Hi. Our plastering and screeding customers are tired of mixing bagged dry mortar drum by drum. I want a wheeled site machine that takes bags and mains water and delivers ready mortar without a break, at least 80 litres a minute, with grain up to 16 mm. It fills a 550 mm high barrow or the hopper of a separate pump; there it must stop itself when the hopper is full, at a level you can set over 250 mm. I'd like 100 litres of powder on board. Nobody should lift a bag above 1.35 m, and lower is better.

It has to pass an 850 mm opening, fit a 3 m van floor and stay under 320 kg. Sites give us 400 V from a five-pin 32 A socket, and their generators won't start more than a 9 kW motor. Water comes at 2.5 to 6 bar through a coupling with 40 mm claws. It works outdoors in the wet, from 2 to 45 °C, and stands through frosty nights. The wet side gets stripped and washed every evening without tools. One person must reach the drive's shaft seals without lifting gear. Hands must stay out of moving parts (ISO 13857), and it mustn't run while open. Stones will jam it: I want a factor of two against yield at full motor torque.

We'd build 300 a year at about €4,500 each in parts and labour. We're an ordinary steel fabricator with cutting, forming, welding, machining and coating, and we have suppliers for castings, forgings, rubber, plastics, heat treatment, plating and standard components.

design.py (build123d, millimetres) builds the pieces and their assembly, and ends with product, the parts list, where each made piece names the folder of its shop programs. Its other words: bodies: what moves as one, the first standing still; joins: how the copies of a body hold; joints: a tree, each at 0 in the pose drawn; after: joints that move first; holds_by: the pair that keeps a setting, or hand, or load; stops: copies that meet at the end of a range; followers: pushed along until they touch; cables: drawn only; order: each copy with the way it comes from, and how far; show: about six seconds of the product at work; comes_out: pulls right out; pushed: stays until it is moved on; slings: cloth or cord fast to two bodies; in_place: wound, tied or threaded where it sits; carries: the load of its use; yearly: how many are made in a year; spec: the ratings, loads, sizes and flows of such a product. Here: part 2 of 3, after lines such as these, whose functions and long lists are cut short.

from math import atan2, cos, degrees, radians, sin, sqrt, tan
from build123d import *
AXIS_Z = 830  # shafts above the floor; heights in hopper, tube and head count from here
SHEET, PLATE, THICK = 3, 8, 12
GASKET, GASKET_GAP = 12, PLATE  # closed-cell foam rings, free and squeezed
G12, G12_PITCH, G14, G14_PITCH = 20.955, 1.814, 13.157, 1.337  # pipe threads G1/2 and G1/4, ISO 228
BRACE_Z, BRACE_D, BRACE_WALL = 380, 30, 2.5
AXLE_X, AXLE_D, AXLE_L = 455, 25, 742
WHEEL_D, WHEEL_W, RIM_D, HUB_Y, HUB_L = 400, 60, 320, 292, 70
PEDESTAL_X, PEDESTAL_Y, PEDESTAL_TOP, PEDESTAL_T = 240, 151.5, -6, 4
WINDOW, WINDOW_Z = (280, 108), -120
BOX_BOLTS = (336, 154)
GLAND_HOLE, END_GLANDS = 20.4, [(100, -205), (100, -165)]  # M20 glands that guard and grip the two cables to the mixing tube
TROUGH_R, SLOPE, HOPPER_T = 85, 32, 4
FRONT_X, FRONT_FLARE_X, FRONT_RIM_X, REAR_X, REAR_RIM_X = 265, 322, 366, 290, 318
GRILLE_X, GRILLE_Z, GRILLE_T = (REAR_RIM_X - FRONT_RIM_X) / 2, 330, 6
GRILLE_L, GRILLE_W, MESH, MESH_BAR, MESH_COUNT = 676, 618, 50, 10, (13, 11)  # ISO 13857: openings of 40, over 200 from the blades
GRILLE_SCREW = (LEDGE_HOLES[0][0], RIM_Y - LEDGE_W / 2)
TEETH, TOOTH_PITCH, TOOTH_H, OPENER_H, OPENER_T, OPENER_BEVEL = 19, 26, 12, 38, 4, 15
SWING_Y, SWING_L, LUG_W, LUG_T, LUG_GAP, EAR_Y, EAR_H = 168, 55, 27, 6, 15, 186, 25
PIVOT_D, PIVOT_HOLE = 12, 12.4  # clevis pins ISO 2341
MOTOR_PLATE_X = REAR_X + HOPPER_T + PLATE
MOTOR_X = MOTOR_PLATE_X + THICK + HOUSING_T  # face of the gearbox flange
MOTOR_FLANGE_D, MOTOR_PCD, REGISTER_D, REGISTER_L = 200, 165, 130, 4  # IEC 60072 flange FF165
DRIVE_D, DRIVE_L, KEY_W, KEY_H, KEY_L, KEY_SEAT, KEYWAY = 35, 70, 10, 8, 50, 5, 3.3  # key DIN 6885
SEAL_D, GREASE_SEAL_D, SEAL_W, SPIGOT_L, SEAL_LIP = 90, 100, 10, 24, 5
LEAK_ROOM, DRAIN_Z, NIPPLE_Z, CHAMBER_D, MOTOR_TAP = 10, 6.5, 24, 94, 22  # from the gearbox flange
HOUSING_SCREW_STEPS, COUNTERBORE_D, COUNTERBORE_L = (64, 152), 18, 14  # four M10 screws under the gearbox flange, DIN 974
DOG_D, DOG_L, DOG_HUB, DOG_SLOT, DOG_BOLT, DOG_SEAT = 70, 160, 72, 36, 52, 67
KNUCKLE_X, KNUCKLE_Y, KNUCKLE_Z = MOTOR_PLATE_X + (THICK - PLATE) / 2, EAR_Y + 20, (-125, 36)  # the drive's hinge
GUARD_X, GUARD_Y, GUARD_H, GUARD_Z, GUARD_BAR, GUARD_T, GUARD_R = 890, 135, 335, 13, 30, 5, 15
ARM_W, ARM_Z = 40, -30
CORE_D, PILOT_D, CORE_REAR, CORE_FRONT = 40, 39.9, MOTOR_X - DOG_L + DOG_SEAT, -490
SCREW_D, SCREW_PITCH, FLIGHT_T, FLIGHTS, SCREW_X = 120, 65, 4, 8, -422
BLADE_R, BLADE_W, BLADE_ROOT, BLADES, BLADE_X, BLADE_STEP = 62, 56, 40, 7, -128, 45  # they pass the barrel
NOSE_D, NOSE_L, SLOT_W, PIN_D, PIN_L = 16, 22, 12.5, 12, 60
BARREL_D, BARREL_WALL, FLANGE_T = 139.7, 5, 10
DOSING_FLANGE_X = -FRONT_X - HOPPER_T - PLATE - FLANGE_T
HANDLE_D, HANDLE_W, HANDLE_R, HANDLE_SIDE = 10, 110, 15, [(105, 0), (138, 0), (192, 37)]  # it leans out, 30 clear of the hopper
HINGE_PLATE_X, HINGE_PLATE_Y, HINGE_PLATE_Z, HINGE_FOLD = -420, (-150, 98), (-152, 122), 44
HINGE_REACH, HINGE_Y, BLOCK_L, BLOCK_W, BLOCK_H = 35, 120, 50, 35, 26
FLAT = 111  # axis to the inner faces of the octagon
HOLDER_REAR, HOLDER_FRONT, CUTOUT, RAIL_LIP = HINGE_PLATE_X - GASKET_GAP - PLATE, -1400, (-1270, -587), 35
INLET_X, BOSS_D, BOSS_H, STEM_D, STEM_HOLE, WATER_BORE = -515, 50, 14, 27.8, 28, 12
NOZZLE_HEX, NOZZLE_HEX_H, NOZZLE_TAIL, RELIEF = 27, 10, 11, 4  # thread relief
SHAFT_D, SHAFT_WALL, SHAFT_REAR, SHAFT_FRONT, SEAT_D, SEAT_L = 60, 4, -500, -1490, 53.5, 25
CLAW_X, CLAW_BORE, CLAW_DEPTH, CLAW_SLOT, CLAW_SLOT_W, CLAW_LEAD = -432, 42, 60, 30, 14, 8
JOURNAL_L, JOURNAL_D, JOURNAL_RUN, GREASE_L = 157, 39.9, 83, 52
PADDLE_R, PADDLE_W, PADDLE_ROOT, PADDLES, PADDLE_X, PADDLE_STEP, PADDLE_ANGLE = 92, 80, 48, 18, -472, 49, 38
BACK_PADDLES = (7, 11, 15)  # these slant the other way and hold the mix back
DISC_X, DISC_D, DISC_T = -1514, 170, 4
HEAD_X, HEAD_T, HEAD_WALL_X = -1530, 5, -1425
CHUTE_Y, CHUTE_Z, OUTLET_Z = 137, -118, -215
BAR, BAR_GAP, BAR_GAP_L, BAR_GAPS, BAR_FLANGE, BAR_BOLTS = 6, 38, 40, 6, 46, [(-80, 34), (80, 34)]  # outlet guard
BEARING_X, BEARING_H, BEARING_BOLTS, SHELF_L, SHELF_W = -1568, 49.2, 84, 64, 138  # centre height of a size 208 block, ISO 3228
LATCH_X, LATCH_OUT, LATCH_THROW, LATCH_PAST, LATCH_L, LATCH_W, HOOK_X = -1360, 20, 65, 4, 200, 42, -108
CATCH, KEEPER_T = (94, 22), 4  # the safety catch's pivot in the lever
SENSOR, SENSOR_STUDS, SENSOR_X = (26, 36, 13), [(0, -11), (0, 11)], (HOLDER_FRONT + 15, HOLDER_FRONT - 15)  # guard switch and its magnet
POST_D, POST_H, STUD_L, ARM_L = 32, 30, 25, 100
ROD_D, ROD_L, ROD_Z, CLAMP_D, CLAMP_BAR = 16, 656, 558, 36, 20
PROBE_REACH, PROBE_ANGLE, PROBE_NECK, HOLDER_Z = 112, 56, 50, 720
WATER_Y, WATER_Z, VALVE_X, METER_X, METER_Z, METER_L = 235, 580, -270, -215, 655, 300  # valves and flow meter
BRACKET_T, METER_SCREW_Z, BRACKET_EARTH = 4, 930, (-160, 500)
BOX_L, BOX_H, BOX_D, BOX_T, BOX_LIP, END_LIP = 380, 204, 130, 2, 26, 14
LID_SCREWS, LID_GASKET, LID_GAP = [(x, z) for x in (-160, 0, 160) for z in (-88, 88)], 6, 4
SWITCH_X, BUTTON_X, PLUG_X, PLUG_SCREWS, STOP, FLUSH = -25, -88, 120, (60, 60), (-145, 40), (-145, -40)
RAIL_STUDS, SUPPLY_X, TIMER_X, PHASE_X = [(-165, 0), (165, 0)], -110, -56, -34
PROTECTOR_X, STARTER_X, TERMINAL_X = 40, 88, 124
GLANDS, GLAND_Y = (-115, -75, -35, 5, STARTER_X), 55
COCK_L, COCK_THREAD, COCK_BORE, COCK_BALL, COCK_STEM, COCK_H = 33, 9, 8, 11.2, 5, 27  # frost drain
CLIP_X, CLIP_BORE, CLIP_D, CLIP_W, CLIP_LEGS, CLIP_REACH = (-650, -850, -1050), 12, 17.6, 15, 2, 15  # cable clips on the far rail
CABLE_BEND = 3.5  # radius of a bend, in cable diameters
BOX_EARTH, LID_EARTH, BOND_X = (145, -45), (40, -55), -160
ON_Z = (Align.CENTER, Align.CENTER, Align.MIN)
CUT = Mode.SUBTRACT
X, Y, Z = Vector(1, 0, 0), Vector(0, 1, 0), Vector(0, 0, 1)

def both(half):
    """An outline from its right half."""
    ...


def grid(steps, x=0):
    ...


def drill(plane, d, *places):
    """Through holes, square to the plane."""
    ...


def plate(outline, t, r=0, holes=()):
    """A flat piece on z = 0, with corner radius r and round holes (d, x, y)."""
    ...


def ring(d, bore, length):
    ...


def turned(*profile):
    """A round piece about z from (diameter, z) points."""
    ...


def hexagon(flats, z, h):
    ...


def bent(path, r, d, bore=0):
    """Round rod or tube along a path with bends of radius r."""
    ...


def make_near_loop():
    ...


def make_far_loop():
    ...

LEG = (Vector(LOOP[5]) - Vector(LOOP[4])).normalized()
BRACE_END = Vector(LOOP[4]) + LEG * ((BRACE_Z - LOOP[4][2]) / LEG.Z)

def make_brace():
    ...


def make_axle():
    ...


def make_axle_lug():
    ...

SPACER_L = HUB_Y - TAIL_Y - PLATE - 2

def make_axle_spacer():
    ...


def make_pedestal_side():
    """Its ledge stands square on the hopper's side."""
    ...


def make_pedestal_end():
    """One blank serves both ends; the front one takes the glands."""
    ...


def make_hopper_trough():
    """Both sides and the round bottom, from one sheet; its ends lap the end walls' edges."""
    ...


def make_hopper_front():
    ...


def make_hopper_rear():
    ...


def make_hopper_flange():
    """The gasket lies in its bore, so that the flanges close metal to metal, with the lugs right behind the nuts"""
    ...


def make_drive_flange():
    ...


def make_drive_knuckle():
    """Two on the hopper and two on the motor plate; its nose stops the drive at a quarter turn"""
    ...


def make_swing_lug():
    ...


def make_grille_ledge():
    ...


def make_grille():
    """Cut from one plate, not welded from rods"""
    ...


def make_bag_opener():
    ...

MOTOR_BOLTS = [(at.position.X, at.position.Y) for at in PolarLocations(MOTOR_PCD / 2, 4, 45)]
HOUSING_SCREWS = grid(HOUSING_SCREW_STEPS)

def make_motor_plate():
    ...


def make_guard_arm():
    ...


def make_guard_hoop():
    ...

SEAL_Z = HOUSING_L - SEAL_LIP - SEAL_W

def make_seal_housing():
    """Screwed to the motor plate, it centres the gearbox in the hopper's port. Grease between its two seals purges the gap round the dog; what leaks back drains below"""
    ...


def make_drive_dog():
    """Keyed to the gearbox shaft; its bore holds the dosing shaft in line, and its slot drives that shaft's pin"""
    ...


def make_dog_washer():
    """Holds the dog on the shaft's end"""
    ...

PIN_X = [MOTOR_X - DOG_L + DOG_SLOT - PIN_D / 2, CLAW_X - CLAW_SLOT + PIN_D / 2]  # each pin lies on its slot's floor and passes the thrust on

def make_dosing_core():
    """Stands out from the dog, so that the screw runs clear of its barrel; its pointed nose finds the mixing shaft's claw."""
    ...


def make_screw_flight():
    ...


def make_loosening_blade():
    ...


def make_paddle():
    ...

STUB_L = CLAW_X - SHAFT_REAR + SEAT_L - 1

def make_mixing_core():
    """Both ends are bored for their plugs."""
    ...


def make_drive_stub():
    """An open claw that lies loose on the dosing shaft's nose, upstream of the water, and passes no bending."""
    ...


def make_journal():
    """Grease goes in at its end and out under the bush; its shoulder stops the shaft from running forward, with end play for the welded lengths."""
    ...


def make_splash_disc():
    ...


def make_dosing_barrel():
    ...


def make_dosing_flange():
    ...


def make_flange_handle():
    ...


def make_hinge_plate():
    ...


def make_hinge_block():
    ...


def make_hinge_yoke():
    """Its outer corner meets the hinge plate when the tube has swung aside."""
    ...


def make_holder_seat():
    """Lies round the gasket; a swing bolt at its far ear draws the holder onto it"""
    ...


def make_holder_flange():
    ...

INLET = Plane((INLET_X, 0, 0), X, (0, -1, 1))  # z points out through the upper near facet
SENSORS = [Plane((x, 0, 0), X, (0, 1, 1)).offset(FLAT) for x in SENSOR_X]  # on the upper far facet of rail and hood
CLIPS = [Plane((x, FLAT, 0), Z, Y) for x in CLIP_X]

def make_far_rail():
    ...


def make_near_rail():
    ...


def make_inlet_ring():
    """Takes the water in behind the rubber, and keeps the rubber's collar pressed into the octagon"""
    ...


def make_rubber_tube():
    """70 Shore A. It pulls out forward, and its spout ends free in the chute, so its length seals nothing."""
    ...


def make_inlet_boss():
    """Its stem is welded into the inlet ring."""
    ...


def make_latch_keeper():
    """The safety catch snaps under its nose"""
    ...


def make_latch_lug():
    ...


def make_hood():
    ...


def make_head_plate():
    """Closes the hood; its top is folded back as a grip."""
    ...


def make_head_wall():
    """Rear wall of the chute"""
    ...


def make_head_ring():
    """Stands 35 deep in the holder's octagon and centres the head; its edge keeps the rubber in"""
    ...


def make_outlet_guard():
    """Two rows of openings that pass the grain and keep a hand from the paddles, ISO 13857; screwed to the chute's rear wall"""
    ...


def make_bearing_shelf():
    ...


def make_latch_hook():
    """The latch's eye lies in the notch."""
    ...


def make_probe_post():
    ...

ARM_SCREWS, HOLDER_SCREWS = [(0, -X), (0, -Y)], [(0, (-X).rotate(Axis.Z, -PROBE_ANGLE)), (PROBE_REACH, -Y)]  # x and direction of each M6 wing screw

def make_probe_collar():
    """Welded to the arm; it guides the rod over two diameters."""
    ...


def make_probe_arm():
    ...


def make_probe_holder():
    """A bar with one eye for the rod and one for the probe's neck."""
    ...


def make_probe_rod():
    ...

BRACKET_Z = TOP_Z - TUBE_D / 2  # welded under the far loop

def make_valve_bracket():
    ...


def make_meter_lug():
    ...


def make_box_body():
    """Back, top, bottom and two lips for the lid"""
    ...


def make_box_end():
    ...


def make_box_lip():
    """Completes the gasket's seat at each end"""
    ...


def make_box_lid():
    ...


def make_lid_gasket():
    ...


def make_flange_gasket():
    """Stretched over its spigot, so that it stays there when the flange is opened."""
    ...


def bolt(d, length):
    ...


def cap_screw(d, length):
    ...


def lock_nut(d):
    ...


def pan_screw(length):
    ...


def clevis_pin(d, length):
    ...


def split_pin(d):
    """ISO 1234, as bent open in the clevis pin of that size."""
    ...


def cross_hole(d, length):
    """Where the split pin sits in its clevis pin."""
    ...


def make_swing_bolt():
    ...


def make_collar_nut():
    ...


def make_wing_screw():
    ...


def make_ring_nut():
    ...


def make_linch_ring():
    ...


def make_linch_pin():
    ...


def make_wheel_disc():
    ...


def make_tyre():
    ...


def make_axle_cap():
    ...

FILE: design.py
def make_gear_motor():
    with BuildPart() as p:
        add(turned((100, -REGISTER_L), (REGISTER_D, -REGISTER_L), (REGISTER_D, 0), (MOTOR_FLANGE_D, 0), (MOTOR_FLANGE_D, THICK), (130, THICK), (130, 180),
                   (232, 203), (232, 240), (188, 240), (188, 433), (0, 433), (0, 30), (45.1, 30), (45.1, 0.5), (100, 0.5)))
        with Locations(Plane.XY), Locations(*MOTOR_BOLTS):
            Cylinder(5.5, THICK, align=ON_Z, mode=CUT)
        with BuildSketch(Plane.XY.offset(62)), Locations((0, -8)):  # gear case
            RectangleRounded(214, 250, 55)
        extrude(amount=68)
        with BuildSketch(Plane.XY.offset(130)), Locations((0, -8)):
            RectangleRounded(190, 236, 80)
        extrude(amount=73)
        with Locations((0, 0, 183)), PolarLocations(112, 4, 0):  # bosses of the motor's screws
            Cylinder(13, 57, align=ON_Z)
        with Locations((0, 0, 240)), PolarLocations(100, 36):  # cooling fins
            Box(24, 5, 193, align=ON_Z)
        with BuildSketch(Plane.XY.offset(430)):  # fan cowl
            Circle(116)
        extrude(amount=100)
        fillet(p.edges().sort_by(Axis.Z)[-1], 28)
        with Locations((0, 0, 530)), GridLocations(14, 0, 9, 1):
            Box(8, 110, 12, mode=CUT)
        with BuildSketch(Plane.XZ.offset(-80)), Locations((0, 298)):  # terminal box
            RectangleRounded(116, 112, 12)
        extrude(amount=-92)
    return p.part


def make_key():
    with BuildPart() as p:
        with BuildSketch(Plane.YZ.offset(DRIVE_D / 2 - KEY_SEAT)), Locations((0, DRIVE_L / 2)):
            SlotOverall(KEY_L, KEY_W, rotation=90)
        extrude(amount=KEY_H)
    return p.part


def make_gear_motor_shaft():
    return turned((0, -30), (45, -30), (45, 0), (DRIVE_D, 0), (DRIVE_D, DRIVE_L), (12, DRIVE_L), (12, DRIVE_L - 30), (0, DRIVE_L - 30)) - make_key()


def shaft_seal(d):
    return turned((d, 0), (d, SEAL_W), (d - 5, SEAL_W), (d - 5, 3), (76, 3), (76, 9), (DOG_D, 7), (74, 0))


def make_spring_pin():
    return ring(PIN_D, 7, PIN_L) - Pos(0, -5, PIN_L / 2) * Box(1.5, 5, PIN_L)


def make_grease_nipple():
    return turned((0, -5.5), (8, -5.5), (8, 3), (4.5, 4), (4.5, 6), (6.5, 8), (4, 10.5), (0, 10.5)) + hexagon(9, 0, 3)


def make_bearing_block():
    with BuildPart() as p:
        with BuildSketch():
            Circle(42)
            Polygon(*both([(41, -8), (58, 22), (58, BEARING_H)]), align=None)
        extrude(amount=17, both=True)
        Cylinder(31, 42)
        drill(Plane.XY, JOURNAL_D + 0.2, (0, 0))
        with Locations(Plane.XZ.offset(-BEARING_H)), GridLocations(BEARING_BOLTS, 0, 2, 1):
            Cylinder(6, 21, align=ON_Z, mode=CUT)
    return p.part


EYE_OUT = LATCH_OUT - LATCH_PAST  # the eye pulls this side of the pivot, so the lever stays down


def make_latch_lever():
    with BuildPart() as p:
        with BuildSketch(Plane.XZ.offset(-30)):
            Polygon((-12, -LATCH_W / 2), (100, -LATCH_W / 2), (104, -15), (LATCH_L, -10), (LATCH_L, 10), (104, 15), (100, LATCH_W / 2), (-12, LATCH_W / 2), align=None)
        extrude(amount=30)
        with BuildSketch():  # side view: cheeks, foot and handle
            Polygon((-12, 14), (-6, 8), (88, 8), (90, 0), (100, 0), (104, 18), (LATCH_L, 23), (LATCH_L, 30), (-6, 30), (-12, 26), align=None)
        extrude(amount=LATCH_W, both=True, mode=Mode.INTERSECT)
        Box(172, 80, LATCH_W - 8, mode=CUT)
        Box(224, 80, 13, mode=CUT)
        drill(Plane.XY, 8.2, (0, LATCH_OUT), (LATCH_THROW, EYE_OUT))
        drill(Plane.XY, 5.2, CATCH)
    return p.part


def make_latch_catch():
    """Its own spring holds its toe under the keeper until the thumb presses its tail"""
    toe, tail = [(89, 14), (89, 6.5), (94.5, 6.5), (94.5, 5), (91, 2), (84, 2)], [(84, 22), (90, 27), (106, 36), (108, 33), (99, 25), (99, 18)]
    with BuildPart() as p:
        add(Pos(Z * -6) * plate(toe + tail, 12))
        with Locations(CATCH):
            Cylinder(2.5, LATCH_W)
    return p.part


def make_latch_eye():
    with BuildPart() as p:
        with BuildLine(Plane.XZ) as line:
            FilletPolyline((HOOK_X - 4, -14), (-52, -14), (-52, 14), (HOOK_X - 4, 14), radius=9.5, close=True)
        with BuildSketch(Plane(line.line @ 0, z_dir=line.line % 0)):
            Circle(4)
        sweep(path=line.line)
        add(Plane.YZ.offset(-50) * ring(10, 0, 50 + LATCH_THROW + 10))
        add(Plane.YZ.offset(-51) * hexagon(17, 0, 24))
        with Locations((LATCH_THROW, 0)):
            Cylinder(7.5, LATCH_W - 9)
            Cylinder(4, LATCH_W)
    return p.part


PROBE_SOCKET = Plane((0, 43, 50), X, Y)


def make_probe_head():
    with BuildPart() as p:
        add(turned((0, 14), (66, 14), (80, 26), (80, 32), (86, 34), (86, 70), (94, 72), (94, 80), (86, 82), (84, 106), (0, 106)))
        fillet(p.edges().sort_by(Axis.Z)[-1], 12)
        add(PROBE_SOCKET * (hexagon(18, -3, 4) + ring(12, 0, 9)))  # M12 x 1, IEC 61076-2-101; the plug's nut tightens on its hexagon
    return p.part


def make_probe_plug():
    """Unscrewed when the head is carried off"""
    return turned((12, 1), (20, 1), (20, 38), (14, 48), (0, 48), (0, 10), (12, 10))


def make_guard_switch():
    """The switch on the holder, and likewise its magnet on the head."""
    return plate(both([(SENSOR[0] / 2, -SENSOR[1] / 2), (SENSOR[0] / 2, SENSOR[1] / 2)]), SENSOR[2], 2, [(4.5, *at) for at in SENSOR_STUDS])


def make_probe_neck():
    return turned((0, -30), (34, -30), (PROBE_NECK, -20), (PROBE_NECK, THICK / 2), (60, THICK / 2), (60, 14), (0, 14))


def make_probe_lead():
    with BuildPart() as p:
        add(turned((0, -100), (14, -100), (19, -30), (0, -30)))
        with BuildLine() as line:
            TangentArc((0, 0, -99), (-18, 18, -215), tangent=-Z)
        with BuildSketch(Plane.XY.offset(-99)):
            Circle(6)
        sweep(path=line.line)
    return p.part


def fitting(length, d=28, male=True):
    """A G1/2 pipe body along z: a socket at z = length, and a spigot or a second socket at z = 0."""
    start = [(WATER_BORE, -12), (G12, -12), (G12, 0)] if male else [(WATER_BORE, 14), (G12, 14), (G12, 0)]
    return turned(*start, (d, 0), (d, length), (G12, length), (G12, length - 14), (WATER_BORE, length - 14))


def claws(z):
    """One half of a claw coupling, 40 between the claws."""
    with BuildPart() as p:
        add(turned((WATER_BORE, z - 9), (28, z - 9), (46, z - 5), (46, z), (WATER_BORE, z)))
        with Locations((0, 0, z + 1)), PolarLocations(24, 2):
            Box(8, 20, 12)
    return p.part


def make_water_nozzle():
    top = NOZZLE_HEX_H + NOZZLE_TAIL
    return Pos(Z * -NOZZLE_TAIL) * ring(G12, WATER_BORE, top + NOZZLE_TAIL) + (hexagon(NOZZLE_HEX, 0, NOZZLE_HEX_H) - ring(WATER_BORE, 0, top))


def make_claw_coupling():
    return fitting(52, male=False) + claws(28) + Rot(180, 0, 90) * claws(-28)


def make_water_inlet():
    return turned((WATER_BORE, -12), (G12, -12), (G12, 0), (28, 0), (28, 26), (WATER_BORE, 26)) + claws(32)


TAP = Plane((0, 0, 22), -Y, (-X).rotate(Axis.Y, 20))  # the tee's branch


def make_water_tee():
    with BuildPart() as p:
        add(TAP * ring(28, 0, 45))
        add(ring(28, 0, 44), mode=CUT)
        add(fitting(44))
        add(TAP * turned((0, 0), (WATER_BORE, 0), (WATER_BORE, 31), (G12, 31), (G12, 45), (0, 45)), mode=CUT)
    return p.part


def make_tap():
    with BuildPart() as p:
        add(turned((0, -12), (G12, -12), (G12, 0), (27, 0), (27, 10), (22, 12), (32, 35), (32, 55), (24, 68), (34, 84), (34, 92), (22, 94), (22, 102), (0, 102)))
        add(Plane((0, 0, 45), X, Y) * turned((0, 0), (28, 0), (24, 28), (14, 34), (9, 36), (9, 62), (0, 62)))
    return p.part


def make_tap_handle():
    with BuildPart() as p:
        with BuildSketch(Plane.XZ.offset(-62)), Locations((0, 45)):
            SlotOverall(58, 12, rotation=90)
        extrude(amount=-8)
    return p.part


SWITCH_PORT = Plane((0, -32, 25), X, -Y)


def make_pressure_reducer():
    """Strainer cup below, spring bonnet above, gauge at one side and a second G1/4 port at the other."""
    with BuildPart() as p:
        add(Plane((0, 0, 25), Y, X) * turned((0, -122), (7, -122), (9, -100), (18, -96), (40, -62), (40, 20), (34, 24), (30, 60), (0, 60)))
        add(Plane((0, 0, 25), X, Y) * turned((0, 0), (12, 0), (12, 32), (50, 32), (50, 58), (0, 58)))
        add(SWITCH_PORT.offset(-20) * ring(20, 0, 20))
        add(ring(28, 0, 50), mode=CUT)
        add(fitting(50))
        add(SWITCH_PORT * turned((0, -32), (5, -32), (5, -12), (G14, -12), (G14, 0), (0, 0)), mode=CUT)
    return p.part


def make_pressure_switch():
    """Stops the dosing when the water fails"""
    return turned((0, -9), (G14, -9), (G14, 0), (24, 0), (24, 30), (12, 42), (0, 42)) + hexagon(24, 0, 12)


def make_solenoid_valve():
    with BuildPart() as p:
        Box(2 * (WATER_Z - BRACKET_Z), 40, 50, align=ON_Z)
        add(ring(28, 0, 50), mode=CUT)
        add(fitting(50, male=False))
        with Locations(Plane.YZ.offset(BRACKET_Z - WATER_Z)), Locations((0, 12), (0, 38)):
            Cylinder(2.5, 9.5, align=ON_Z, mode=CUT)
    return p.part


def make_solenoid_coil():
    with BuildPart() as p:
        with BuildSketch(Plane.YZ.offset(WATER_Z - BRACKET_Z)), Locations((6, 25)):
            RectangleRounded(52, 36, 8)
        extrude(amount=44)
    return p.part


DRAIN_PORT, COCK_PIVOT = Plane((0, -22, 30), Z, -Y), Plane((0, 0, 12), Z, X)


def make_water_elbow():
    """Water comes in along z and leaves along x; the drain cock screws into its side."""
    with BuildPart() as p:
        add(turned((0, -12), (G12, -12), (G12, 0), (30, 0), (30, 45), (0, 45)))
        add(Plane((0, 0, 30), Y, X) * ring(30, 0, 25))
        add(DRAIN_PORT.offset(-20) * ring(20, 0, 20))
        add(DRAIN_PORT * turned((0, -22), (COCK_BORE, -22), (COCK_BORE, -10), (G14, -10), (G14, 0), (0, 0)), mode=CUT)
        add(Pos(Z * -12) * ring(WATER_BORE, 0, 48), mode=CUT)
        add(Plane((0, 0, 30), Y, X) * turned((0, 0), (WATER_BORE, 0), (WATER_BORE, 12), (G12, 12), (G12, 25), (0, 25)), mode=CUT)
    return p.part


def make_drain_cock():
    """Empties needle valve, flow meter and hose against frost; the solenoid valve shuts them off from the tap"""
    with BuildPart() as p:
        add(turned((0, -COCK_THREAD), (G14, -COCK_THREAD), (G14, 0), (19, 0), (19, COCK_L), (0, COCK_L)))
        add([hexagon(20, 0, 5), hexagon(20, COCK_L - 11, 11), COCK_PIVOT * ring(2 * COCK_STEM, 0, COCK_H - 10.3)])
        add(turned((0, -COCK_THREAD), (COCK_BORE, -COCK_THREAD), (COCK_BORE, COCK_L - COCK_THREAD), (G14, COCK_L - COCK_THREAD), (G14, COCK_L), (0, COCK_L)), mode=CUT)
        with Locations(COCK_PIVOT):
            Sphere(COCK_BALL / 2 + 0.15, mode=CUT)
            Cylinder(COCK_STEM / 2 + 0.1, COCK_H, align=ON_Z, mode=CUT)
    return p.part


def make_drain_handle():
    with BuildPart() as p:
        Sphere(COCK_BALL / 2)
        Cylinder(COCK_STEM / 2, COCK_H, align=ON_Z)
        drill(Plane.XZ, COCK_BORE, (0, 0))
        with BuildSketch(Plane.XY.offset(COCK_H)):
            Circle(COCK_STEM)
            SlotOverall(24, 5.5, rotation=90)
        extrude(amount=-10)
    return p.part


SPINDLE = Plane((0, 0, 24), Y, X)


def make_needle_valve():
    with BuildPart() as p:
        add(SPINDLE * ring(26, 0, 45))
        add(ring(28, 0, 50), mode=CUT)
        add(fitting(50))
        add(SPINDLE.offset(-9) * ring(14, 0, 60), mode=CUT)
    return p.part

def make_needle():
    with BuildPart() as p:
        add(turned((0, 6), (14, 6), (14, 86), (38, 86), (38, 98), (0, 98)))
        with Locations((0, 0, 92)), PolarLocations(22, 8):
            Cylinder(5, 12, mode=CUT)
    return p.part


def make_flow_meter():
    with BuildPart() as p:
        add(fitting(METER_L, 32))
        for z in (0, METER_L - 45):
            add(hexagon(40, z, 45).rotate(Axis.Z, 30) - Pos(Z * z) * ring(30, 0, 45))
        with Locations(Plane((-20, 0, METER_SCREW_Z - METER_Z), z_dir=X)):
            Cylinder(2.5, 10, align=ON_Z, mode=CUT)
    return p.part


ELBOW_H, ELBOW_L, HOSE_D, HOSE_BORE, HOSE_SEAT = 34, 36, 21, 13, 26


def make_hose_elbow():
    with BuildPart() as p:
        add(bent([(0, 0, -12), (0, 0, ELBOW_H), (ELBOW_L, 0, ELBOW_H)], 24, G12, 10.5))
        add(hexagon(26, 0, 8) - ring(G12 - 1, 0, 8))
        add(Plane((ELBOW_L, 0, ELBOW_H), Y, X) * turned((10.5, -3), (25, -3), (25, 20), (HOSE_D, 20), (HOSE_D, 0), (HOSE_BORE, 0), (HOSE_BORE, HOSE_SEAT), (10.5, HOSE_SEAT)))
    return p.part


def at(point, z_dir=Z, x_dir=None):
    return Plane(origin=point, x_dir=x_dir, z_dir=z_dir).location


BOSS = Pos(Z * AXIS_Z) * INLET.offset(FLAT + SHEET).location
COUPLING = BOSS * Pos(Z * (BOSS_H + NOZZLE_HEX_H))
ELBOWS = [COUPLING * Pos(Z * 52) * Rot(0, 0, 90), at((METER_X, WATER_Y, METER_Z + METER_L), Z, -X)]


def make_water_hose():
    a, b = [Plane(e * at((ELBOW_L, 0, ELBOW_H), X)) for e in ELBOWS]
    with BuildPart() as p:
        with BuildLine() as line:
            first, last = [Line(e.origin, e.origin + e.z_dir * HOSE_SEAT) for e in (a, b)]
            Spline(first @ 1, (-525, 10, 1075), (-535, 165, 1035), (-440, WATER_Y, 998), last @ 1, tangents=(a.z_dir, -b.z_dir))
        with BuildSketch(a):
            Circle(HOSE_D / 2)
            Circle(HOSE_BORE / 2, mode=CUT)
        sweep(path=line.wire())
    return p.part


def make_mounting_rail():
    with BuildPart() as p:
        with BuildSketch(Plane.YZ):
            Polygon(*both([(13.5, 0), (13.5, 6.5), (17.5, 6.5), (17.5, 7.5), (12.5, 7.5), (12.5, 1)]), align=None)
        extrude(amount=175, both=True)
        with BuildSketch(), Locations(*RAIL_STUDS):
            SlotOverall(15, 6.2)
        extrude(amount=1, mode=CUT)
    return p.part


def device(w, h, depth):
    """Switchgear whose foot clips on the rail."""
    with BuildPart() as p:
        with BuildSketch(Plane.YZ):
            Polygon(*both([(17.5, 7.5), (17.5, 6.5), (17, 6.5), (17.5, 4), (h / 2, 4), (h / 2, depth)]), align=None)
        extrude(amount=w / 2, both=True)
    return p.part


def make_motor_protector():
    """Its spindle reaches into the knob on the lid."""
    return device(45, 96, 95) + Pos(Z * 105) * Box(6, 6, 20)


def panel_body(w, depth):
    """What lies behind the lid, with its keyed M22 barrel."""
    return Pos(Z * -depth) * Box(w, w, depth, align=ON_Z) + ring(22, 0, 12) + Pos(Y * 11) * Box(3, 3.4, 1.8, align=ON_Z)


def make_reset_coupling():
    return panel_body(36, 30) - Pos(Z * -22) * Box(7, 7, 16)


def make_stop_head():
    return turned((22, 0), (29.5, 0), (29.5, 11), (24, 11), (24, 20), (40, 20), (40, 33), (28, 39), (0, 39), (0, 11), (22, 11))


def make_water_button_head():
    return turned((22, 0), (29.5, 0), (29.5, 13), (22.5, 13), (22.5, 15), (0, 15), (0, 11), (22, 11))


def make_switch_knob():
    return turned((22, 0), (48, 0), (48, 14), (0, 14), (0, 11), (22, 11)) + Pos(Z * 22) * Box(10, 46, 16)


def make_button_head():
    return Box(30, 54, 14, align=ON_Z) - ring(22, 0, 11) + [Pos(0, y, 14) * ring(20, 0, 3) for y in (-14, 14)]


def make_mains_inlet():
    with BuildPart() as p:
        add(plate(both([(38, -38), (38, 38)]), 12, 6, [(5, *at) for at in grid(PLUG_SCREWS)]))
        add(turned((0, -30), (54, -30), (54, 0), (68, 0), (68, 62), (62, 62), (62, 16), (0, 16)))
        with Locations((0, 0, 16)), PolarLocations(15, 5):
            Cylinder(3, 40, align=ON_Z)
    return p.part


CLIP_EYE = Plane((-CLIP_REACH, 0, CLIP_D / 2), X, Y)


def make_cable_clip():
    with BuildPart() as p:
        with Locations((-CLIP_REACH, 0)):
            Box(CLIP_REACH + CLIP_W / 2, CLIP_W, CLIP_LEGS, align=(Align.MIN, Align.CENTER, Align.MIN))
        add(CLIP_EYE.offset(-CLIP_W / 2) * ring(CLIP_D, CLIP_BORE, CLIP_W))
        drill(Plane.XY, 6.4, (0, 0))
    return p.part


def make_cable_gland():
    return turned((13, -9), (20, -9), (20, 0), (24, 0), (24, 22), (16, 27), (13, 27)) + (hexagon(25, 0, 6) - ring(20, 0, 6))


# ---------------------------------------------------------------- places
def behind(x, z=0):
    """On the shafts' axis: z points to the motor, y up."""
    return at((x, 0, AXIS_Z + z), X, Y)


def ahead(x):
    """On the shafts' axis: z points to the outlet, y up."""
    return at((x, 0, AXIS_Z), -X, -Y)


def on_shaft(x, angle, back=False):
    slant = (-Y).rotate(Axis.Z, -PADDLE_ANGLE if back else PADDLE_ANGLE)
    return Pos(x, 0, AXIS_Z) * Rot(angle, 0, 0) * at((0, 0, 0), slant.cross(Z), slant)


SIDES = (-1, 1)
AXIS = Pos(0, 0, AXIS_Z)
WHEELS = [at((AXLE_X, s * (HUB_Y + 0.5 + HUB_L / 2), WHEEL_D / 2), Y * s, X) for s in SIDES]
SWINGS = [(e, x - e * LUG_W / 2, s, seat) for e, x, seat in ((-1, -FRONT_X - HOPPER_T, DOSING_FLANGE_X), (1, REAR_X + HOPPER_T, MOTOR_PLATE_X + THICK)) for s in SIDES]
SWINGS.append((-1, HINGE_PLATE_X + LUG_W / 2, 1, HOLDER_REAR))  # shuts the mixing tube
YOKE_Z = [AXIS_Z + FLAT + SHEET, AXIS_Z - FLAT - SHEET - PLATE]
HINGES = [(HINGE_PLATE_X - HINGE_REACH, -HINGE_Y, z) for z in YOKE_Z]
KNUCKLES = [(KNUCKLE_X, KNUCKLE_Y, AXIS_Z + z) for z in KNUCKLE_Z]
SWING_PINS = [Pos(x, s * SWING_Y, AXIS_Z) * at(up * (LUG_GAP / 2 + LUG_T), up, Y * s) for e, x, s, _ in SWINGS for up in [-Z if e == s == 1 else Z]]  # the one under the drive's hinge goes in from below
PINS = [*SWING_PINS, *[at(Vector(place) + Z * 2 * THICK, Z, Y) for place in KNUCKLES]]
HINGE_PINS = [at((x, y, z + PLATE), Z, -Y) for x, y, z in HINGES]
LATCHES = [at((LATCH_X, s * (FLAT + SHEET), AXIS_Z), Z * s, X) for s in SIDES]
LUG_Z = LATCH_W / 2 + 0.5
LATCH_PINS = [latch * Pos(Y * LATCH_OUT) * at(up * (LUG_Z + LUG_T), up, Y) for latch in LATCHES for up in (Z, -Z)]
SENSOR_PINS = [AXIS * facet.location * Pos(*place) for facet in SENSORS for place in SENSOR_STUDS]
CLIP_SEATS = [AXIS * clip.offset(SHEET).location for clip in CLIPS]
SHELF_Z = AXIS_Z + BEARING_H + PLATE
ROD_X, PROBE_ARM_Z = BEARING_X - ARM_L, SHELF_Z + POST_H + THICK / 2
ARM, HOLDER = Pos(ROD_X, 0, PROBE_ARM_Z), Pos(ROD_X, 0, HOLDER_Z) * Rot(0, 0, PROBE_ANGLE)
PROBE = Pos((HOLDER * Pos(X * PROBE_REACH)).position)
WINGS = [bar * at(X * x + way * (16 + (PROBE_NECK if x else ROD_D) / 2), way, Z) for bar, screws in ((ARM, ARM_SCREWS), (HOLDER, HOLDER_SCREWS)) for x, way in screws]
LINCH = at((ROD_X, 0, ROD_Z + ROD_L - 10), -X, Z)
VALVE = at((VALVE_X + 25, WATER_Y, WATER_Z), -X, Z)  # z points upstream
REGULATOR = at((METER_X, WATER_Y, WATER_Z + 25), Z, Y)
NEEDLE = REGULATOR * SPINDLE.location
RISER = at((VALVE_X + 25, WATER_Y, WATER_Z), X, Z)
DRAIN = RISER * DRAIN_PORT.location
TEE, PRESSURE = VALVE * Pos(Z * 100), VALVE * Pos(Z * 50) * SWITCH_PORT.location
BOX = Pos(0, PEDESTAL_Y + PEDESTAL_T, AXIS_Z + WINDOW_Z)
LID_Y = BOX_D + LID_GAP


def in_box(x, y, z, way=Y):
    return BOX * at((x, y, z), way, Y if abs(way.Z) else -X)


EARTHS = [(in_box(BOX_EARTH[0], 0, BOX_EARTH[1]), BOX_T), (in_box(LID_EARTH[0], LID_Y + BOX_T, LID_EARTH[1], -Y), BOX_T),  # each stud, and its sheet
          (in_box(BOND_X, GLAND_Y, BOX_T - BOX_H / 2, -Z), BOX_T), (at((BRACKET_EARTH[0], WATER_Y + 40 - BRACKET_T, BRACKET_EARTH[1]), Y), BRACKET_T)]
END_PORTS = [at((-PEDESTAL_X, y, AXIS_Z + z), -X, Y) for y, z in END_GLANDS]
PORTS = [*[(in_box(x, GLAND_Y, -BOX_H / 2, -Z), BOX_T) for x in GLANDS], *[(port, SHEET) for port in END_PORTS]]  # each gland, and its sheet

if __name__ == "__main__":
    lug, knuckle, cotter, pan, stud, nut6 = make_swing_lug(), make_drive_knuckle(), split_pin(PIVOT_D), pan_screw(12), ring(6, 0, 16), lock_nut(6)
    assembly = Compound(children=[
        Location() * make_near_loop(),  # Near loop-1
        Location() * make_far_loop(),  # Far loop-1
        at((BRACE_END.X, 0, BRACE_Z), Vector(LEG.X, 0, LEG.Z), Y) * make_brace(),  # Brace-1
        *[at((AXLE_X, y, WHEEL_D / 2), -Y, X) * make_axle_lug() for y in (SPACER_L + PLATE - HUB_Y, HUB_Y - SPACER_L)],  # Axle lug
        at((AXLE_X, -AXLE_L / 2, WHEEL_D / 2), Y) * make_axle(),  # Axle-1
        *[at((AXLE_X, s * HUB_Y, WHEEL_D / 2), -Y * s) * make_axle_spacer() for s in SIDES],  # Axle spacer
        *[w * make_wheel_disc() for w in WHEELS],  # Wheel disc
        *[w * make_tyre() for w in WHEELS],  # Tyre
        *[w * Pos(Z * (HUB_L / 2 + 0.5)) * make_axle_cap() for w in WHEELS],  # Axle cap
        *[AXIS * Rot(0, 0, a) * make_pedestal_side() for a in (180, 0)],  # Pedestal side
        *[end * make_pedestal_end() for end in (behind(-PEDESTAL_X), ahead(PEDESTAL_X))],  # Pedestal end
        AXIS * make_hopper_trough(),  # Hopper trough-1
        AXIS * Rot(0, 0, 90) * make_hopper_front(),  # Hopper front-1
        AXIS * Rot(0, 0, -90) * make_hopper_rear(),  # Hopper rear-1
        ahead(-FRONT_X - HOPPER_T) * make_hopper_flange(),  # Hopper flange-1
        behind(REAR_X + HOPPER_T) * make_drive_flange(),  # Drive flange-1
        *[at(Vector(place) + Z * z, Z * s, X * s) * knuckle for z, s in ((0, 1), (2 * THICK, -1)) for place in KNUCKLES],  # Drive knuckle
        *[at((x, s * SWING_Y, AXIS_Z + z), Z, X * s) * lug for _, x, s, _ in SWINGS for z in (LUG_GAP / 2, -LUG_GAP / 2 - LUG_T)],  # Swing lug
        *[at((x, s * SWING_Y, AXIS_Z), X * e, Z) * make_swing_bolt() for e, x, s, _ in SWINGS],  # Swing bolt
        *[place * clevis_pin(PIVOT_D, 35) for place in PINS],  # Clevis pin
        *[place * clevis_pin(PIVOT_D, 45) for place in HINGE_PINS],  # Hinge pin
        *[place * Pos(Z * (-grip - 3)) * ring(25, PIVOT_D + 0.2, 3) for places, grip in ((PINS[5:], 2 * THICK), (HINGE_PINS, PLATE + BLOCK_H)) for place in places],  # Pin washer
        *[place * cross_hole(PIVOT_D, length) * cotter for places, length in ((PINS, 35), (HINGE_PINS, 45)) for place in places],  # Split pin
        *[at((seat, s * SWING_Y, AXIS_Z), X * e) * make_collar_nut() for e, _, s, seat in SWINGS],  # Collar nut
        *[Pos(GRILLE_X, s * GRILLE_SCREW[1], AXIS_Z + GRILLE_Z - PLATE) * make_grille_ledge() for s in SIDES],  # Grille ledge
        Pos(GRILLE_X, 0, AXIS_Z + GRILLE_Z) * make_grille(),  # Grille-1
        behind(GRILLE_X + (MESH - OPENER_T) / 2, GRILLE_Z + GRILLE_T) * make_bag_opener(),  # Bag opener-1
        *[Pos(GRILLE_X + GRILLE_SCREW[0], s * GRILLE_SCREW[1], AXIS_Z + GRILLE_Z + GRILLE_T) * bolt(8, 16) for s in SIDES],  # Grille bolt
        *[behind(x - (GASKET - GASKET_GAP) / 2) * make_flange_gasket() for x in (MOTOR_PLATE_X - GASKET_GAP, DOSING_FLANGE_X + FLANGE_T, HINGE_PLATE_X - GASKET_GAP)],  # Flange gasket
        behind(MOTOR_PLATE_X) * make_motor_plate(),  # Motor plate-1
        *[Pos(MOTOR_PLATE_X + THICK, s * (GUARD_Y - GUARD_T / 2), AXIS_Z + ARM_Z) * make_guard_arm() for s in SIDES],  # Guard arm
        behind(GUARD_X + GUARD_BAR / 2, GUARD_Z) * make_guard_hoop(),  # Guard hoop-1
        ahead(MOTOR_X) * make_seal_housing(),  # Seal housing-1
        *[behind(MOTOR_X - COUNTERBORE_L) * Pos(*place) * cap_screw(10, 30) for place in HOUSING_SCREWS],  # Housing screw
        ahead(MOTOR_X - SEAL_Z) * shaft_seal(SEAL_D),  # Shaft seal-1
        ahead(MOTOR_X - LEAK_ROOM) * shaft_seal(GREASE_SEAL_D),  # Grease seal-1
        behind(MOTOR_X) * make_gear_motor(),  # Gear motor-1
        ahead(MOTOR_X) * make_gear_motor_shaft(),  # Gear motor shaft-1
        *[behind(MOTOR_X + THICK) * Pos(*place) * bolt(10, 30) for place in MOTOR_BOLTS],  # Motor bolt
        ahead(MOTOR_X) * make_key(),  # Key-1
        ahead(MOTOR_X) * make_drive_dog(),  # Drive dog-1
        ahead(MOTOR_X - DOG_HUB) * make_dog_washer(),  # Dog washer-1
        ahead(MOTOR_X - DOG_HUB - LUG_T) * cap_screw(12, 30),  # Dog screw-1
        Pos(MOTOR_X - DOG_L + DOG_BOLT, 0, AXIS_Z + DOG_D / 2) * bolt(10, 90),  # Retaining bolt-1
        at((MOTOR_X - DOG_L + DOG_BOLT, 0, AXIS_Z - DOG_D / 2), -Z) * lock_nut(10),  # Retaining nut-1
        ahead(CORE_REAR) * make_dosing_core(),  # Dosing core-1
        *[on_shaft(BLADE_X + k * BLADE_STEP, 120 * k) * make_loosening_blade() for k in range(BLADES)],  # Loosening blade
        *[behind(SCREW_X + k * SCREW_PITCH / 2) * Rot(0, 0, 180 * k) * make_screw_flight() for k in range(FLIGHTS)],  # Screw flight
        behind(CLAW_X - STUB_L) * make_drive_stub(),  # Drive stub-1
        *[at((x, -PIN_L / 2, AXIS_Z), Y, X) * make_spring_pin() for x in PIN_X],  # Drive pin
        ahead(SHAFT_REAR) * make_mixing_core(),  # Mixing core-1
        *[on_shaft(PADDLE_X - k * PADDLE_STEP, 120 * k, k in BACK_PADDLES) * make_paddle() for k in range(PADDLES)],  # Paddle
        ahead(SHAFT_FRONT + SEAT_L) * make_journal(),  # Journal-1
        ahead(DISC_X) * make_splash_disc(),  # Splash disc-1

        ahead(SHAFT_FRONT + SEAT_L - JOURNAL_L) * make_grease_nipple(),  # Grease nipple-1
        Pos(MOTOR_X - NIPPLE_Z, 0, AXIS_Z + MOTOR_FLANGE_D / 2) * make_grease_nipple(),  # Grease nipple-2
        ahead(-FRONT_X) * make_dosing_barrel(),  # Dosing barrel-1
        behind(DOSING_FLANGE_X) * make_dosing_flange(),  # Dosing flange-1
        behind(DOSING_FLANGE_X - HANDLE_D / 2) * make_flange_handle(),  # Flange handle-1
        at((HINGE_PLATE_X, 0, AXIS_Z), -X, Z) * make_hinge_plate(),  # Hinge plate-1
        *[Pos(HINGE_PLATE_X, y, z) * make_hinge_block() for _, y, z in HINGES],  # Hinge block
        *[at((HOLDER_REAR, 0, z), Z, Y) * make_hinge_yoke() for z in YOKE_Z],  # Hinge yoke
        behind(HINGE_PLATE_X - GASKET_GAP) * make_holder_seat(),  # Holder seat-1
        behind(HOLDER_REAR) * make_holder_flange(),  # Holder flange-1
        AXIS * make_inlet_ring(),  # Inlet ring-1
        AXIS * make_near_rail(),  # Near rail-1
        AXIS * make_far_rail(),  # Far rail-1
        AXIS * make_rubber_tube(),  # Rubber tube-1
        BOSS * make_inlet_boss(),  # Inlet boss-1
        BOSS * Pos(Z * BOSS_H) * make_water_nozzle(),  # Water nozzle-1
        *[latch * Pos(Z * z) * make_latch_lug() for latch in LATCHES for z in (LUG_Z, -LUG_Z - LUG_T)],  # Latch lug
        *[latch * Pos(Z * -KEEPER_T / 2) * make_latch_keeper() for latch in LATCHES],  # Latch keeper
        *[place * clevis_pin(8, 16) for place in LATCH_PINS],  # Latch pin
        *[place * cross_hole(8, 16) * split_pin(8) for place in LATCH_PINS],  # Latch split pin
        *[latch * make_latch_lever() for latch in LATCHES],  # Latch lever
        *[latch * make_latch_catch() for latch in LATCHES],  # Latch catch
        *[latch * Pos(Y * EYE_OUT) * make_latch_eye() for latch in LATCHES],  # Latch eye
        *[latch * Pos(HOOK_X, 0, -PLATE / 2) * make_latch_hook() for latch in LATCHES],  # Latch hook
        AXIS * make_hood(),  # Hood-1
        Pos(HEAD_X, 0, AXIS_Z) * Rot(0, 0, 90) * make_head_plate(),  # Head plate-1
        ahead(HEAD_WALL_X) * make_head_wall(),  # Head wall-1
        behind(HEAD_WALL_X) * make_head_ring(),  # Head ring-1
        at((HEAD_WALL_X - HEAD_T, 0, AXIS_Z + OUTLET_Z), Z, Y) * make_outlet_guard(),  # Outlet guard-1
        *[behind(HEAD_WALL_X, OUTLET_Z) * Pos(*place) * bolt(6, 12) for place in BAR_BOLTS],  # Outlet bolt
        AXIS * SENSORS[0].offset(SHEET).location * make_guard_switch(),  # Guard switch-1
        AXIS * SENSORS[1].offset(SHEET).location * make_guard_switch(),  # Guard magnet-1
        *[place * ring(4, 0, 25) for place in SENSOR_PINS],  # Guard stud
        *[place * Pos(Z * (SHEET + SENSOR[2])) * lock_nut(4) for place in SENSOR_PINS],  # Guard nut
        *[seat * Pos(Z * -SHEET) * stud for seat in CLIP_SEATS],  # Clip stud
        *[seat * make_cable_clip() for seat in CLIP_SEATS],  # Cable clip
        *[seat * Pos(Z * CLIP_LEGS) * nut6 for seat in CLIP_SEATS],  # Clip nut
        at((HEAD_X - HEAD_T, 0, SHELF_Z - PLATE), Z, Y) * make_bearing_shelf(),  # Bearing shelf-1
        ahead(BEARING_X) * make_bearing_block(),  # Bearing block-1
        *[Pos(BEARING_X, s * BEARING_BOLTS / 2, SHELF_Z) * bolt(12, 25) for s in SIDES],  # Bearing bolt
        Pos(BEARING_X, 0, SHELF_Z) * make_probe_post(),  # Probe post-1
        ARM * make_probe_arm(),  # Probe arm-1
        ARM * make_probe_collar(),  # Probe collar-1
        Pos(BEARING_X, 0, PROBE_ARM_Z + THICK / 2) * Rot(0, 0, -15) * make_ring_nut(),  # Ring nut-1
        Pos(ROD_X, 0, ROD_Z) * make_probe_rod(),  # Probe rod-1
        LINCH * make_linch_pin(),  # Linch pin-1
        LINCH * make_linch_ring(),  # Linch ring-1
        HOLDER * make_probe_holder(),  # Probe holder-1
        *[place * make_wing_screw() for place in WINGS],  # Wing screw
        PROBE * make_probe_head(),  # Probe head-1
        PROBE * make_probe_neck(),  # Probe neck-1
        PROBE * make_probe_lead(),  # Probe lead-1
        PROBE * PROBE_SOCKET.location * make_probe_plug(),  # Probe plug-1
        Location() * make_valve_bracket(),  # Valve bracket-1
        behind(METER_X - 20 - BRACKET_T) * make_meter_lug(),  # Meter lug-1
        VALVE * make_solenoid_valve(),  # Solenoid valve-1
        VALVE * make_solenoid_coil(),  # Solenoid coil-1
        VALVE * Pos(Z * 50) * make_pressure_reducer(),  # Pressure reducer-1
        PRESSURE * make_pressure_switch(),  # Pressure switch-1
        TEE * make_water_tee(),  # Water tee-1
        TEE * Pos(Z * 44) * make_water_inlet(),  # Water inlet-1
        TEE * TAP.offset(45).location * make_tap(),  # Tap-1
        TEE * TAP.offset(45).location * make_tap_handle(),  # Tap handle-1
        RISER * make_water_elbow(),  # Water elbow-1
        DRAIN * make_drain_cock(),  # Drain cock-1
        DRAIN * COCK_PIVOT.location * make_drain_handle(),  # Drain handle-1
        REGULATOR * make_needle_valve(),  # Needle valve-1
        NEEDLE * make_needle(),  # Needle-1
        Pos(METER_X, WATER_Y, METER_Z) * make_flow_meter(),  # Flow meter-1
        COUPLING * make_claw_coupling(),  # Claw coupling-1
        *[place * make_hose_elbow() for place in ELBOWS],  # Hose elbow
        Location() * make_water_hose(),  # Water hose-1
        *[at((VALVE_X + x, WATER_Y, BRACKET_Z - BRACKET_T), -Z) * pan for x in (-13, 13)],  # Valve screw
        at((METER_X - 20 - BRACKET_T, WATER_Y, METER_SCREW_Z), -X) * pan,  # Meter screw-1
        BOX * make_box_body(),  # Box body-1
        *[BOX * at((s * BOX_L / 2, BOX_D / 2, 0), X * s, Y) * make_box_end() for s in SIDES],  # Box end
        *[in_box(s * (BOX_L - END_LIP) / 2, BOX_D - BOX_T, 0) * make_box_lip() for s in SIDES],  # Box lip
        *[in_box(x, BOX_D - BOX_T, z) * ring(7.1, 5, BOX_T + LID_GAP) for x, z in LID_SCREWS],  # Lid standoff
        *[in_box(x, BOX_T, z, -Y) * stud for x, z in grid(BOX_BOLTS)],  # Box stud
        *[in_box(x, -PEDESTAL_T, z, -Y) * nut6 for x, z in grid(BOX_BOLTS)],  # Box nut
        *[place * stud for place, _ in EARTHS],  # Earth stud
        *[place * Pos(Z * t) * nut6 for place, t in EARTHS],  # Earth nut
        *[in_box(x, 0, z) * stud for x, z in RAIL_STUDS],  # Rail stud
        in_box(0, BOX_T, 0) * make_mounting_rail(),  # Mounting rail-1
        *[in_box(x, BOX_T + 1, z) * nut6 for x, z in RAIL_STUDS],  # Rail nut
        in_box(SUPPLY_X, BOX_T, 0) * device(80, 90, 78),  # Control supply-1
        in_box(TIMER_X, BOX_T, 0) * device(18, 90, 66),  # Timer relay-1
        in_box(PHASE_X, BOX_T, 0) * device(18, 90, 66),  # Phase relay-1
        in_box(TERMINAL_X, BOX_T, 0) * device(20, 60, 45),  # Earth terminal-1
        in_box(PROTECTOR_X, BOX_T, 0) * make_motor_protector(),  # Motor protector-1
        in_box(STARTER_X, BOX_T, 0) * device(45, 84, 95),  # Motor starter-1
        *[place * make_cable_gland() for place, _ in PORTS],  # Cable gland
        *[place * at(Z * -t, -Z, X) * (hexagon(26, 0, 6) - ring(20, 0, 6)) for place, t in PORTS],  # Gland nut
        in_box(0, BOX_D + (LID_GAP + LID_GASKET) / 2, 0, -Y) * make_lid_gasket(),  # Lid gasket-1
        BOX * at((0, LID_Y + BOX_T, 0), -Y, X) * make_box_lid(),  # Box lid-1
        *[in_box(x, LID_Y + BOX_T, z) * pan_screw(8) for x, z in LID_SCREWS],  # Lid screw
        in_box(SWITCH_X, LID_Y, 0) * panel_body(58, 62),  # Main switch-1
        in_box(SWITCH_X, LID_Y + BOX_T, 0) * make_switch_knob(),  # Main switch knob-1
        in_box(BUTTON_X, LID_Y, 0) * panel_body(40, 45),  # Start-stop button-1
        in_box(BUTTON_X, LID_Y + BOX_T, 0) * make_button_head(),  # Start-stop button head-1
        in_box(PROTECTOR_X, LID_Y, 0) * make_reset_coupling(),  # Reset coupling-1
        in_box(PROTECTOR_X, LID_Y + BOX_T, 0) * make_switch_knob(),  # Reset knob-1
        in_box(STOP[0], LID_Y, STOP[1]) * panel_body(38, 45),  # Emergency stop-1
        in_box(STOP[0], LID_Y + BOX_T, STOP[1]) * make_stop_head(),  # Emergency stop head-1
        in_box(FLUSH[0], LID_Y, FLUSH[1]) * panel_body(38, 45),  # Water button-1
        in_box(FLUSH[0], LID_Y + BOX_T, FLUSH[1]) * make_water_button_head(),  # Water button head-1
        in_box(PLUG_X, LID_Y + BOX_T, 0) * make_mains_inlet(),  # Mains inlet-1
        *[in_box(x, LID_Y, z, -Y) * pan for x, z in grid(PLUG_SCREWS, PLUG_X)],  # Inlet screw
    ])


# ---------------------------------------------------------------- product
ORANGE, S235, S355, STAINLESS = "#f0480e paint", "mild steel S235", "structural steel S355", "stainless steel 304"


def made(names, material, finish, *threads):
    return {name: {"folder": name.lower().replace(" ", "_"), "material": material, "finish": finish, "threads": list(threads)} for name in names.split(", ")}


def bought(what, material, finish, grams, *threads):
    return {"bought": what, "material": material, "finish": finish, "grams": grams, **({"threads": list(threads)} if threads else {})}


def thread(male, d, pitch, start, end):
    start, end = [list(p if isinstance(p, (tuple, Vector)) else (0, 0, p)) for p in (start, end)]
    return {"male": male, "d": d, "pitch": pitch, "from": start, "to": end}


def socket(start, end):
    return thread(False, G12, G12_PITCH, start, end)


def m5(places, depth):
    return [thread(False, 5, 0.8, (*p, 0), (*p, depth)) for p in places]


def m6(screws):
    return [thread(False, 6, 1, *[X * x + way * (d / 2) for d in ((PROBE_NECK, PROBE_NECK + 20) if x else (ROD_D, CLAMP_D))]) for x, way in screws]


def copies(name, count, first=1):
    return [f"{name}-{k}" for k in range(first, first + count)]


def put(names, way, travel, **more):
    return {"put": names.split(", ") if isinstance(names, str) else names, "from": list(way), "travel": travel, **more}


def led(names, *path):
    return {"put": names.split(", "), "path": [list(move) for move in path]}


def group(name, first, *steps):
    return {"group": name, "steps": [{"put": first.split(", ")}, *steps]}


def opened(name, count, first=1):
    return {"put": copies(name, count, first), "in_place": "opened"}


def welds(onto, names):
    return [[name, onto, "weld"] for name in (names.split(", ") if isinstance(names, str) else names)]


def laid(d, *corners):
    """The way of a cable of size d on the frame, from corner to corner with round bends."""
    edges = FilletPolyline(*map(tuple, corners), radius=CABLE_BEND * d).order_edges()
    marks = [(edge, u) for edge in edges if edge.length > d for u in ((0, 0.5) if edge.geom_type == GeomType.CIRCLE else (0,))]
    return [["frame", list(edge @ u), list(edge % u)] for edge, u in [(edges[0], 0), *marks[1:], (edges[-1], 1)]]


def wire(d, finish, *corners, then=()):
    """Its corners lie in the control box; then: its way on from a gland."""
    return {"d": d, "finish": finish, "through": [*laid(d, *[place(BOX, *corner) for corner in corners]), *then]}


def tube_run(k, d, z):
    """Under the far loop, out through a gland in the pedestal's end, in a bight under the tube's hinge pins, through the clips on the far rail and past the latch at height z."""
    inner, outer = [place(END_PORTS[k - 1], 0, 0, along) for along in (-30, 35)]
    return [*leaves(k, d, 546, (GLANDS[k] - 10, outer[1], 546), inner, outer), *[["frame", [x, y + 9 * k, h]] for x, y, h in ((-340, 20, 690), (-425, -HINGE_Y, 660))],
            *[["holder", point] for point in ([-485, 9 * k - HINGE_Y, 660], [-510, 9 * k - 20, 702], [-530 - 9 * k, 60, 712], [-550 - 9 * k, 120, 770])],
            *[["holder", place(seat * CLIP_EYE.location, (-1) ** k * (CLIP_BORE - d) / 2, 0, 0), [-1, 0, 0]] for seat in CLIP_SEATS], ["holder", [-1200, 124, z]]]


SPIGOT = thread(True, G12, G12_PITCH, 0, -12)
GEAR_MOTOR = "helical gear motor 7.5 kW, 400 V three-phase, 254 rpm, flange 200, shaft 35 x 70, IP55"
WHEEL = "solid rubber wheel 400 x 60 on a steel disc, plain bore 25, 250 kg"
LATCH = "toggle latch lever 200 with threaded eye and sprung safety catch, for 8 mm pins, zinc steel, 4000 N"
LEVEL_PROBE = "capacitive level probe 42 V with flexible electrode, IP65"
SOLENOID = "solenoid valve 2/2 for water, G1/2, closed at rest, 42 V 8 W"
NEEDLE_VALVE, BIB_TAP = "needle valve G1/2 with handwheel, 16 bar", "draw-off tap G1/2, shut"
DRAIN_COCK = "ball drain cock G1/4 with T handle, bore 8, 15 bar"
MAIN_SWITCH, BUTTON = "reversing main switch 1-0-2, 3-pole, 32 A, 400 V, for a 22 mm hole", "twin push button I/O, 1 NO + 1 NC, for a 22 mm hole"
EMERGENCY_STOP, WATER_BUTTON = "latching emergency stop with a 40 mm mushroom head, 1 NC, for a 22 mm hole", "push button, 1 NO, for a 22 mm hole"
RESET = "door-coupling knob for the motor circuit breaker, for a 22 mm hole, IP65"
LINCH_PIN = "linch pin with spring ring, 4.5 x 38"
GLAND = "cable gland M20 x 1.5, cable 6 to 13 mm, nylon, IP68"
radial = lambda k: Z.rotate(Axis.X, 120 * k)
place = lambda location, *point: list((location * Pos(*point)).position)
way = lambda location: Plane(location).z_dir
box = lambda x, y, z, *direction: ["frame", place(BOX, x, y, z), *map(list, direction)]
cable = lambda d, finish, *points: {"d": d, "finish": finish, "through": list(points)}
gland = lambda k, z: [(GLANDS[k], GLAND_Y, z), (GLANDS[k], GLAND_Y, 6 - BOX_H / 2)]  # a corner over the gland, and its inner mouth
leaves = lambda k, d, z, *corners: laid(d, place(BOX, GLANDS[k], GLAND_Y, -8 - BOX_H / 2), (*place(BOX, GLANDS[k], GLAND_Y, 0)[:2], z), *corners)  # down from the gland to height z
earth = lambda k: ["frame", place(EARTHS[k][0], 0, 0, 16)]
pulls_out = lambda body, on, travel, after: {"name": body, "type": "slide", "on": on, "moves": body, "at": [HOLDER_FRONT, 0, AXIS_Z], "axis": [-1, 0, 0], "range": [0, travel], "comes_out": True, "after": after}

undone = lambda k: {f"nut {k}": 1440, f"bolt {k}": 90}
UNLATCHED = {f"{name} {k}": angle for k in (1, 2) for name, angle in (("catch", 18), ("lever", 60), ("eye", 65))}
HEAD_OFF = {**UNLATCHED, "head": 220}
SHAFT_OUT = {**HEAD_OFF, "mixing shaft": 1020}
BOLT_OUT = {**SHAFT_OUT, **undone(5), "tube": 90, "retaining nut": 5040, "retaining bolt": 95}
DOSING_OUT = {**BOLT_OUT, "dosing shaft": 760}
